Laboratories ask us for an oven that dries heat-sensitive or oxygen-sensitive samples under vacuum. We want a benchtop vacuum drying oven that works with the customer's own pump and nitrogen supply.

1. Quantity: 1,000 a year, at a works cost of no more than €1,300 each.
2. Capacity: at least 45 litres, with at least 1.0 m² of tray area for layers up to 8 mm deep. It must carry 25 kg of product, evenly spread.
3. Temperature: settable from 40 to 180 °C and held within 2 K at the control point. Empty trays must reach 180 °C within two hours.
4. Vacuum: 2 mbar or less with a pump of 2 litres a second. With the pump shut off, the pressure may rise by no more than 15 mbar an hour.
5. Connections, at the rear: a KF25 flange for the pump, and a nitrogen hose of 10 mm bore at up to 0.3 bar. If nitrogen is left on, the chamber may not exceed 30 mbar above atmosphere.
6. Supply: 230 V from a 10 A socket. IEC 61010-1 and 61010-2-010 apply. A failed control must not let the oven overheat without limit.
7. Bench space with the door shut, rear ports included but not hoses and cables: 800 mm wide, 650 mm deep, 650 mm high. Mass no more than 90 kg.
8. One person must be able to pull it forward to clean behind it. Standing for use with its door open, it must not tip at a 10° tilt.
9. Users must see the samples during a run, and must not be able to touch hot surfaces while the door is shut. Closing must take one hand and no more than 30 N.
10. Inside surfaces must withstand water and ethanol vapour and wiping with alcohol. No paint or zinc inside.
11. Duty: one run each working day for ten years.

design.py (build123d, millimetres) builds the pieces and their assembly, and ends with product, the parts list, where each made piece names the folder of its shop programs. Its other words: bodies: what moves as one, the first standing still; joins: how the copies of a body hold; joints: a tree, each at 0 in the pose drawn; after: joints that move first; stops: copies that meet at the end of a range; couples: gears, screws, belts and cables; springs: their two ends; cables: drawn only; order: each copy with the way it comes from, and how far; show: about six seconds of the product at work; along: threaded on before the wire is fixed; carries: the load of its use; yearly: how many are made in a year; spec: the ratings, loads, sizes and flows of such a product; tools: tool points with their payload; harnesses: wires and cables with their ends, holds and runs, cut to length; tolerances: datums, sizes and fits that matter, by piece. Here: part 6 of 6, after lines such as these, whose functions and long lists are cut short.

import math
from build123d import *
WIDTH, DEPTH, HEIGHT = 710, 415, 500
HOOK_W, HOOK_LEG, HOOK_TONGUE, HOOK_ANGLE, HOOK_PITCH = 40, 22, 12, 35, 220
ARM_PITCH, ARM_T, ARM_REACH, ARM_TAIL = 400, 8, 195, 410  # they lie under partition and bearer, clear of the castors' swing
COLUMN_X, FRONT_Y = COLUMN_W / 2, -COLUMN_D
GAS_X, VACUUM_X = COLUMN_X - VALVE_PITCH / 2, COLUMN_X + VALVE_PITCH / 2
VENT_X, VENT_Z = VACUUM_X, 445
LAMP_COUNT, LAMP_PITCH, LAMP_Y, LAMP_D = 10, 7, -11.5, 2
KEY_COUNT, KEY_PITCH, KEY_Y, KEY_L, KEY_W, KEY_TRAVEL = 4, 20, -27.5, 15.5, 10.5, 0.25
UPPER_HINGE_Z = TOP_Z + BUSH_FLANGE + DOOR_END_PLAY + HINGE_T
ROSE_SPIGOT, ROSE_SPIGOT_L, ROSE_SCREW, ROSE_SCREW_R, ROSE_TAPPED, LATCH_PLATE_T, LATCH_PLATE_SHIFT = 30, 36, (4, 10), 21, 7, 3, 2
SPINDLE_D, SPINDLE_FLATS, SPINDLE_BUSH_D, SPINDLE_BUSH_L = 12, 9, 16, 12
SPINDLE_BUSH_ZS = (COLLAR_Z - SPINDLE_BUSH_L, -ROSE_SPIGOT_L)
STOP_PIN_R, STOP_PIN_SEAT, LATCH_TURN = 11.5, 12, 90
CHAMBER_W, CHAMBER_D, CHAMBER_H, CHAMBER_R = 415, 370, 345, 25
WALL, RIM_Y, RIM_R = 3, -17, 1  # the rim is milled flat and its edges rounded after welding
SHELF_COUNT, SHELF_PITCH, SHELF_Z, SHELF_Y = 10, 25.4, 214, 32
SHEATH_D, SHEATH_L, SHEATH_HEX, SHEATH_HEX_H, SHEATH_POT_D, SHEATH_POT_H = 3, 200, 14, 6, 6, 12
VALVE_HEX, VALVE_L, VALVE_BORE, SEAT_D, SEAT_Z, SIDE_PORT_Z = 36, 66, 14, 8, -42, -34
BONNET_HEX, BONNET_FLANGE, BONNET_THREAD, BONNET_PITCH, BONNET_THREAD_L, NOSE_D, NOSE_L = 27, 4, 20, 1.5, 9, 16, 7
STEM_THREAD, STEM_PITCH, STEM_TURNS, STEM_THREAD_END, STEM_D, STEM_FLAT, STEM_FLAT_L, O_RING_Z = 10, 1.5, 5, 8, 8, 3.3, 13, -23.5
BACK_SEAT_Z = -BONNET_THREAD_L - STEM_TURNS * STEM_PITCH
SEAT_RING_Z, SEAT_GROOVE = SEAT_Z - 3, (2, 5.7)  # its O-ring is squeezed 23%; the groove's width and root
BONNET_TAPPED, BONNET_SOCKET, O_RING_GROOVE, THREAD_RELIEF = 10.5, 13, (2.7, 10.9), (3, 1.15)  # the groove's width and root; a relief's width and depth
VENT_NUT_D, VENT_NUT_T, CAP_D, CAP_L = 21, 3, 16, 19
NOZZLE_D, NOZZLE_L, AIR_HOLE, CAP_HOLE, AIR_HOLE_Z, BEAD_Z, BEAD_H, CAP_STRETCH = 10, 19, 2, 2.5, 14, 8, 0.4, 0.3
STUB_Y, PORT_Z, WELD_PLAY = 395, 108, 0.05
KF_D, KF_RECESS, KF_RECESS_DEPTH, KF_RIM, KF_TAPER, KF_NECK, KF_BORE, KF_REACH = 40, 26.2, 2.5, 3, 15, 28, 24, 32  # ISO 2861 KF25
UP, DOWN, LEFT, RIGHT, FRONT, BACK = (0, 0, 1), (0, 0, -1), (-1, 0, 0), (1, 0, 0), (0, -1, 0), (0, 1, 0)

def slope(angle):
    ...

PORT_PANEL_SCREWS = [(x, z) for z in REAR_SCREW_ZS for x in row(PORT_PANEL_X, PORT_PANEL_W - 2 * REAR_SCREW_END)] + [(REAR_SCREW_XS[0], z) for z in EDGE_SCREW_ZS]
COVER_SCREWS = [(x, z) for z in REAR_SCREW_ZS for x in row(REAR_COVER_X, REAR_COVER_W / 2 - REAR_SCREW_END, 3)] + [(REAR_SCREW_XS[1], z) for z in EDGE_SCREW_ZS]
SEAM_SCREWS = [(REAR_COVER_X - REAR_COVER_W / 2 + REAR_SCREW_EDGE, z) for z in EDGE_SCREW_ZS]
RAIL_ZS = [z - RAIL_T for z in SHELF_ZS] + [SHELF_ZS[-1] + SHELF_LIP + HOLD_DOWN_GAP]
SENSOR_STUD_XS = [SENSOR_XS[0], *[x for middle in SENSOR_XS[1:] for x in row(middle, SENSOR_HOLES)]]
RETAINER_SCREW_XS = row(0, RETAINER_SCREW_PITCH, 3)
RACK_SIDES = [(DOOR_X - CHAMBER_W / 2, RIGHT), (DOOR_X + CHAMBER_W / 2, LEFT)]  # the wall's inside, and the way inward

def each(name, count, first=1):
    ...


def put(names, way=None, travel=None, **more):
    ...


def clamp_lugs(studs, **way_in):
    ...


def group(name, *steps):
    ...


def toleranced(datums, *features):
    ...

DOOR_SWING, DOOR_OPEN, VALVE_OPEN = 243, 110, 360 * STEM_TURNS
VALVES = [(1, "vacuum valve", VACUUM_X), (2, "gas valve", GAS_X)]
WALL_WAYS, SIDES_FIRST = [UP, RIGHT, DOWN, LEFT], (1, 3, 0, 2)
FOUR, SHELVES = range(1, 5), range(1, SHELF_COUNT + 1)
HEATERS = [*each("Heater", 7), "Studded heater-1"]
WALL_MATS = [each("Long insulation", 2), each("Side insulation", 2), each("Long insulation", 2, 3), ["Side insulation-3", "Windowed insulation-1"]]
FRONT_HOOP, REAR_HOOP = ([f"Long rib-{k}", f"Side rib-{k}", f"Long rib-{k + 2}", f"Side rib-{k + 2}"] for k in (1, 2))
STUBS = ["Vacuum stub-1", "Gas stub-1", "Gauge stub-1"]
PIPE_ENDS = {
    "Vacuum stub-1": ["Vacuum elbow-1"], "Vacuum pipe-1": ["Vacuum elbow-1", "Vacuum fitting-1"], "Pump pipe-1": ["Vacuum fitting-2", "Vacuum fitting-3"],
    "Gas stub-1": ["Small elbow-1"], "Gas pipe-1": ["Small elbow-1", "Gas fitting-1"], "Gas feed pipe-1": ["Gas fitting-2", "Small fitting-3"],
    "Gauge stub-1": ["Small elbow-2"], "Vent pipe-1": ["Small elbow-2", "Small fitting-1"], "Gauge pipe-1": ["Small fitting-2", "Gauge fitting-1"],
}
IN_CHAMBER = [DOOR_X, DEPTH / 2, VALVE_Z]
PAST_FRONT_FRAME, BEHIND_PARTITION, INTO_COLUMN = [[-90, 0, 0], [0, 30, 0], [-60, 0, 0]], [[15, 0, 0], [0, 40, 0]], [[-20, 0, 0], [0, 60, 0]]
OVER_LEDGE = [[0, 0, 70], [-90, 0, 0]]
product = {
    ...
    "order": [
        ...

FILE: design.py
        group(
            "chamber",
            put("Chamber wrap-1"),
            put("Chamber back-1", BACK, 20),
            *[step for k in SIDES_FIRST for step in (
                put(FRONT_HOOP[k], WALL_WAYS[k], 40),
                group(f"studded rib {k + 1}", put(REAR_HOOP[k]), put(each("Heater stud", 2, 1 + 2 * k), WALL_WAYS[k - 2], 45)),
                put(f"@studded rib {k + 1}", WALL_WAYS[k], 40),
            )],
            *[step for k in FOUR for step in (group(f"foot {k}", put(f"Chamber foot-{k}"), put(f"Chamber nut-{k}", UP, 20)), put(f"@foot {k}", DOWN, 20))],
            put([*each("Back rib", 2), *STUBS, "Probe boss-1", "Earth stud-4"], BACK, 50),
            *[step for k, (_, way) in enumerate(RACK_SIDES) for step in (
                group(f"rack {k + 1}", put([f"Front upright-{k + 1}", f"Rear upright-{k + 1}"]), put(each("Shelf rail", len(RAIL_ZS), 1 + k * len(RAIL_ZS)), way, 20)),
                put(f"@rack {k + 1}", path=[[25 * way[0], 0, 0], [0, -380, 0]]),
            )],
            put("Probe copper ring-1", BACK, 10), put("Shelf probe-1", BACK, SHEATH_L + 20),
            group("shoe", put("Probe shoe-1"), put("Shoe screw-1", RIGHT, 15)),
            put("@shoe", FRONT, 240),
            *[put(HEATERS[2 * k:2 * k + 2], way, 45) for k, way in enumerate(WALL_WAYS)],
            *[put(each(piece, 2, 1 + 2 * k), way, 45) for k, way in enumerate(WALL_WAYS) for piece in ("Heater brace", "Heater nut")],
            put(["Temperature probe-1", "Thermal fuse-1", "Bulb clip-1"], LEFT, 45),
            *[put(each(piece, len(SENSOR_STUD_XS)), LEFT, 45) for piece in ("Sensor washer", "Sensor nut")],
            *[put(each(f"Terminal {piece}", 4, 1 + 4 * k), way, 40) for k, way in enumerate(WALL_WAYS) for piece in ("washer", "spring washer", "nut")],
            put("Earth nut-4", BACK, 50),
            *clamp_lugs([4], way=BACK, travel=50),
            *[put(WALL_MATS[k], WALL_WAYS[k], 45) for k in SIDES_FIRST],
            put("Rim insulation-1", FRONT, 45),
            put("Insulation wrap-1", in_place="wound"),
            put(each("Insulation band", 2), in_place="tied"),
        ),
        put(each("Slide strip", 2), BACK, 400),
        put(each("Slide strip screw", 4), path=[[0, 0, 20], [0, 330, 0]]),
        put("@chamber", BACK, 440),
        put(each("Chamber washer", 4), DOWN, 30),
        put(each("Chamber bolt", 4), DOWN, 40),
        *clamp_lugs([7], path=BEHIND_PARTITION),
        put(["Vacuum elbow-1", "Small elbow-2"], path=[[-24, 0, 0], [0, 60, 0]]),
        put("Small elbow-1", path=[[-16, 0, 0], [0, -35, 0], [-50, 0, 0]]),
        put(["Vacuum pipe-1", "Vent pipe-1"], FRONT, 400),
        put("Gas pipe-1", path=[[0, 0, -17], [0, 420, 0]]),

        group(
            "column",
            put("Column-1"),
            put("Valve backing-1", BACK, 70),
            put("Earth stud-2", path=[[-5, 0, 0], [0, 60, 0]]),
            put(each("Column nut", 2), path=[[0, -5, 0], [0, 0, 30], [0, 20, 0]]), put(each("Column nut", 2, 3), path=[[0, -5, 0], [0, 0, -30], [0, 20, 0]]),
            put("Earth nut-2", path=INTO_COLUMN),
            *clamp_lugs([2], path=INTO_COLUMN),
            put(["Switch housing-1", "Switch rocker-1"], FRONT, 30),
            group(
                "controller",
                put("Controller case-1"),
                put(["Measured value window-1", "Set value window-1"], FRONT, 10),
                put("Controller fascia-1", FRONT, 10),
                put(each("Light pipe", LAMP_COUNT), FRONT, 15),
                group("display board", put("Display board-1"), *[put([f"Key switch-{k}", f"Key button-{k}"], FRONT, 10) for k in FOUR], put(each("Controller key", 4), FRONT, 10)),
                put("@display board", BACK, 35),
                put(each("Display board screw", 4), BACK, 30),
            ),
            put("@controller", FRONT, 35),
            put("Controller strap-1", BACK, 70),
            put(each("Strap screw", 2), BACK, 50),
            put(["Gauge case-1", "Gauge dial-1", "Gauge pointer-1", "Gauge window-1"], FRONT, 50),
            put("Gauge clamp-1", BACK, 70),
            put([*each("Gauge nut", 2), "Gauge fitting-1"], BACK, 40),
            group(
                "vent",
                put("Vent body-1"),
                put("Small copper ring-1", BACK, 10), put("Small fitting-1", BACK, 15),
                put("Small copper ring-2", UP, 10), put("Small fitting-2", UP, 15),
                put("Gauge pipe-1", UP, 20),
            ),
            put("@vent", BACK, 90),
            put("Vent nut-1", FRONT, 25),
            put("Vent cap-1", FRONT, 25),
            *[step for (k, name, _), fitting, pipe in zip(VALVES, ("Vacuum fitting", "Gas fitting"), ("Pump pipe-1", "Gas feed pipe-1")) for step in (
                group(
                    name,
                    put(f"Valve stem-{k}"),
                    put([f"Stem O-ring-{k}", f"Seat O-ring-{k}"], BACK, 30),
                    put(f"Valve bonnet-{k}", FRONT, 45),
                    put(f"Valve body-{k}", BACK, 50),
                    put(f"Large copper ring-{3 * k - 2}", BACK, 10), put(f"{fitting}-1", BACK, 15),
                    put(f"Large copper ring-{3 * k - 1}", DOWN, 10), put(f"{fitting}-2", DOWN, 15),
                    put(pipe, DOWN, 25),
                ),
                put(f"@{name}", BACK, 95),
                put(f"Panel washer-{k}", FRONT, 30), put(f"Valve nut-{k}", FRONT, 30),
                group(f"knob {k}", put(f"Knob insert-{k}"), put(f"Valve knob-{k}", FRONT, 30)),
                put(f"@knob {k}", FRONT, 30),
                put(f"Knob screw-{k}", DOWN, 25),
            )],
        ),
        put("@column", FRONT, 400),
        put(each("Column screw", 2), path=[[0, 15, 0], [0, 0, 14], [0, 420, 0]]),
        put(each("Column screw", 2, 3), path=[[0, 60, 0], [0, 0, -35], [-130, 0, 0]]),

        group(
            "electrics",
            put("Electrics plate-1"),
            put([*each("Board standoff", 4), *each("Heat sink nut", 4), *each("Terminal block nut", 2)], RIGHT, 15),
            put(["Supply board-1", "Heat sink-1", "Terminal block-1"], LEFT, 20),
            put([*each("Supply board screw", 4), *each("Heat sink screw", 4), *each("Terminal block screw", 2), "Solid state relay-1"], LEFT, 40),
            put(each("Relay screw", 2), LEFT, 40),
        ),
        put("@electrics", LEFT, 150),
        put(each("Plate washer", 4), LEFT, 150),
        put(each("Plate screw", 4), LEFT, 150),
        group(
            "port panel",
            put("Port panel-1"),
            put(["Port backing-1", "Seam post-1", "Earth stud-3", *each("Inlet nut", 2)], FRONT, 20),
            put(["Pump port-1", "Gas port-1", "Mains inlet-1"], BACK, 30),
            put(["Pump port nut-1", "Gas port nut-1", "Circuit breaker-1", "Overheat cut-out-1", "Earth nut-3"], FRONT, 20),
            *clamp_lugs([3], way=FRONT, travel=45),
            put([*each("Inlet screw", 2), "Breaker nut-1", *each("Cut-out washer", 2)], BACK, 20),
            put(each("Cut-out screw", 2), BACK, 20),
            put(["Large copper ring-3", "Small copper ring-3"], FRONT, 10),
            put(["Vacuum fitting-3", "Small fitting-3"], FRONT, 15),
        ),
        put("@port panel", BACK, 60),
        put(each("Port panel screw", len(PORT_PANEL_SCREWS)), BACK, 15),
        put("Cut-out sensor-1", BACK, 160),
        put("Inner back insulation-1", BACK, 70), put("Outer back insulation-1", BACK, 40),
        put("Rear cover-1", BACK, 40),
        put(each("Seam washer", len(SEAM_SCREWS)), BACK, 15),
        put(each("Rear cover screw", len(COVER_SCREWS)) + each("Seam screw", len(SEAM_SCREWS)), BACK, 15),
        *clamp_lugs([1, 6], way=LEFT, travel=150), *clamp_lugs([5], path=PAST_FRONT_FRAME), *clamp_lugs([8], path=OVER_LEDGE),
        group("side panel", put("Side panel-1"), put([*each("Panel hook", 2), "Earth tab-1"], RIGHT, 10)),
        put("@side panel", [-slope(HOOK_ANGLE), 0, 1], 25),
        put(each("Side panel screw", 2), LEFT, 15),

        put("Door gasket-1", FRONT, 25),
        put(each("Gasket retainer", 4), FRONT, 35),
        put(each("Retainer screw", 4 * len(RETAINER_SCREW_XS)), FRONT, 40),
        put(each("Shelf", SHELF_COUNT), FRONT, 380),
        group("keeper", put("Latch keeper-1"), put("Keeper nut-1", BACK, 20)),
        put("@keeper", FRONT, 20),

        group(
            "door",
            put("Door pan-1"),
            put("Hinge block-1", path=[[-20, 0, 20], [0, 30, 0]]), put("Hinge block-2", path=[[-20, 0, -20], [0, 30, 0]]),
            put("Latch plate-1", path=[[12, 0, 0], [0, 30, 0]]),
            put(each("Door stud", 8), BACK, 30),
            put("Hinge bush-1", DOWN, 20), put("Hinge bush-2", UP, 20),
            put(each("Warning label", 2), FRONT, 10),
            group("rose", put("Handle rose-1"), put("Spindle bush-1", FRONT, 20), put(["Spindle bush-2", "Latch stop pin-1"], BACK, 20)),
            put("@rose", FRONT, 50),
            put(each("Rose screw", 3), BACK, 50),
            group("handle", put("Handle-1"), put(["Latch spindle-1", "Handle plug-1"], BACK, 15), put("Handle O-ring-2", BACK, 85), put("Handle O-ring-1", BACK, 85)),
            put("@handle", FRONT, 75),
            *[put(name, BACK, 30) for name in ("Wave washer-1", "Latch cam-1", "Cam washer-1", "Cam nut-1", "Guard seal-1", "Guard pane-1")],
            put(each("Guard spacer", 4), BACK, 30),
            put("Guard frame-1", BACK, 30),
            put([*each("Glass rod", 4), *each("Guard nut", 4)], BACK, 30),
            put(each("Glass spring", 4), BACK, 50),
            group(
                "glass",
                put("Sealing glass-1"),
                *[step for k, way in ((1, DOWN), (2, UP)) for step in (
                    put(f"Glass liner-{k}", way, 15),
                    group(f"carrier {k}", put(f"Glass carrier-{k}"), put(each("Carrier nut", 4, 4 * k - 3), FRONT, 20)),
                    put(f"@carrier {k}", way, 15),
                )],
                put(each("Glass strip", 2), BACK, 10),
                put(each("Carrier screw", 8), BACK, 15),
            ),
            put("@glass", BACK, 45),
            put(each("Rod washer", 4), BACK, 20),
            put(each("Rod nut", 4), BACK, 20),
        ),
        put("@door", path=[[0, 0, -7], [0, -70, 0]]),  # it stands on a prop until its hinges are bolted
        *[step for k, name, way in ((1, "Lower hinge", DOWN), (2, "Upper hinge", UP)) for step in (
            group(name.lower(), put(f"Hinge pin-{k}"), put(f"{name}-1", way, 50), put(f"Pin screw-{k}", way, 15)),
            put(f"@{name.lower()}", way, 50),
        )],
        put(each("Hinge bolt", 4), path=[[0, -13, 0], [60, 0, 0]]),
        put("Hinge screen-1", RIGHT, 60),
        put(each("Screen screw", 3), path=[[0, 12, 0], [60, 0, 0]]),
    ],
    "show": [
        {"move": {"vent": 180}, "seconds": 0.5},
        {"move": {"handle": LATCH_TURN}, "seconds": 0.6},
        {"move": {"door": DOOR_OPEN}, "seconds": 1.2},
        {"move": {"shelf 1": 150, "shelf 5": 90}, "seconds": 0.7},
        {"move": {"shelf 1": 0, "shelf 5": 0}, "seconds": 0.7},
        {"move": {"door": 0}, "seconds": 1.2},
        {"move": {"handle": 0, "vent": 0}, "seconds": 0.6},
        {"move": {"vacuum valve": VALVE_OPEN, "pointer": 265}, "seconds": 1},
        {"move": {"vacuum valve": 0, "key 1": KEY_TRAVEL}, "seconds": 0.6},
        {"light": True, "seconds": 0.5},
        {"move": {"gas valve": VALVE_OPEN / 2, "pointer": 0, "key 1": 0}, "seconds": 0.8},
    ],
    "tolerances": {  # the faces that seal or run
        "Chamber wrap": toleranced([((CHAMBER_W + WALL) / 2, 0, -CHAMBER_D)], {"at": ((CHAMBER_W + WALL) / 2, 0, 0), "place": 0.3, "ra": 1.6}),
        "Valve body": toleranced([(BONNET_HEX / 2 - 1, 0, 0)], *[{"at": (d / 2, 0, z), "size": "H8", "ra": 0.8} for d, z in ((VALVE_BORE, O_RING_Z), (SEAT_D, SEAT_RING_Z))]),
        "Valve stem": toleranced([(STEM_THREAD / 2 + 1, 0, BACK_SEAT_Z)],
                                 *[{"at": (root / 2, 0, z), "size": "h9", "ra": 1.6} for (_, root), z in ((O_RING_GROOVE, O_RING_Z), (SEAT_GROOVE, SEAT_RING_Z))]),
        "Handle rose": toleranced([(0, ROSE_SCREW_R + 3, 0)], *[{"at": (SPINDLE_BUSH_D / 2, 0, z + SPINDLE_BUSH_L / 2), "size": "H7", "ra": 1.6} for z in SPINDLE_BUSH_ZS]),
        "Pump port": toleranced([(KF_D / 2 - KF_RIM, 0, KF_REACH)], {"at": (KF_RECESS / 2, 0, KF_REACH - 1), "size": [0, 0.2]}, {"at": (KF_D / 2, 0, KF_REACH - 1), "size": "h11"}),
    },
    "spec": {
        "size": [WIDTH, DEPTH + KF_REACH + ARM_REACH, UPPER_HINGE_Z],
        "grams": 71000,
        "volts": 230, "watts": 1400, "range_c": [35, 200], "bake_c": 200, "mbar": 1.33,
        "hot": {name: 300 for name in HEATERS},
        "vacuum": ["Chamber wrap-1", "Chamber back-1", "Sealing glass-1"],
        "wetted": ["Chamber wrap-1", "Chamber back-1", "Sealing glass-1", "Door gasket-1", "Vent body-1", "Pump port-1", "Gas port-1", *PIPE_ENDS, *each("Shelf", SHELF_COUNT),
                   *each("Valve body", 2), *each("Valve stem", 2), *each("Stem O-ring", 2), *each("Seat O-ring", 2), "Vent cap-1",
                   "Probe boss-1", "Shelf probe-1", "Probe shoe-1"],  # racks, fittings and their rings too
        "meets": ["nitrogen", "water vapour", "ethanol vapour"],
        "mates": [["Pump port-1", "KF25 flange", [VACUUM_X, DEPTH + KF_REACH, PORT_Z], BACK]],
        "loads": [{"joint": "handle", "newtons": 100}, {"in": "Chamber wrap-1", "bar": -1}],
        "flows": [
            {"of": "air", "bar": -1, "in": IN_CHAMBER, "out": [VACUUM_X, DEPTH + 20, PORT_Z], "open": {"vacuum valve": VALVE_OPEN}, "shut": {"vacuum valve": 0}, "bore": SEAT_D},
            {"of": "nitrogen", "bar": 0.3, "in": [GAS_X, DEPTH + 20, PORT_Z], "out": IN_CHAMBER, "open": {"gas valve": VALVE_OPEN}, "shut": {"gas valve": 0}, "bore": 4},
            {"of": "air", "bar": -1, "in": [VENT_X, FRONT_Y - AIR_HOLE_Z, VENT_Z + CAP_D / 2 + 1], "out": IN_CHAMBER, "open": {"vent": 180}, "shut": {"vent": 0}, "bore": AIR_HOLE},
        ],
    },
}
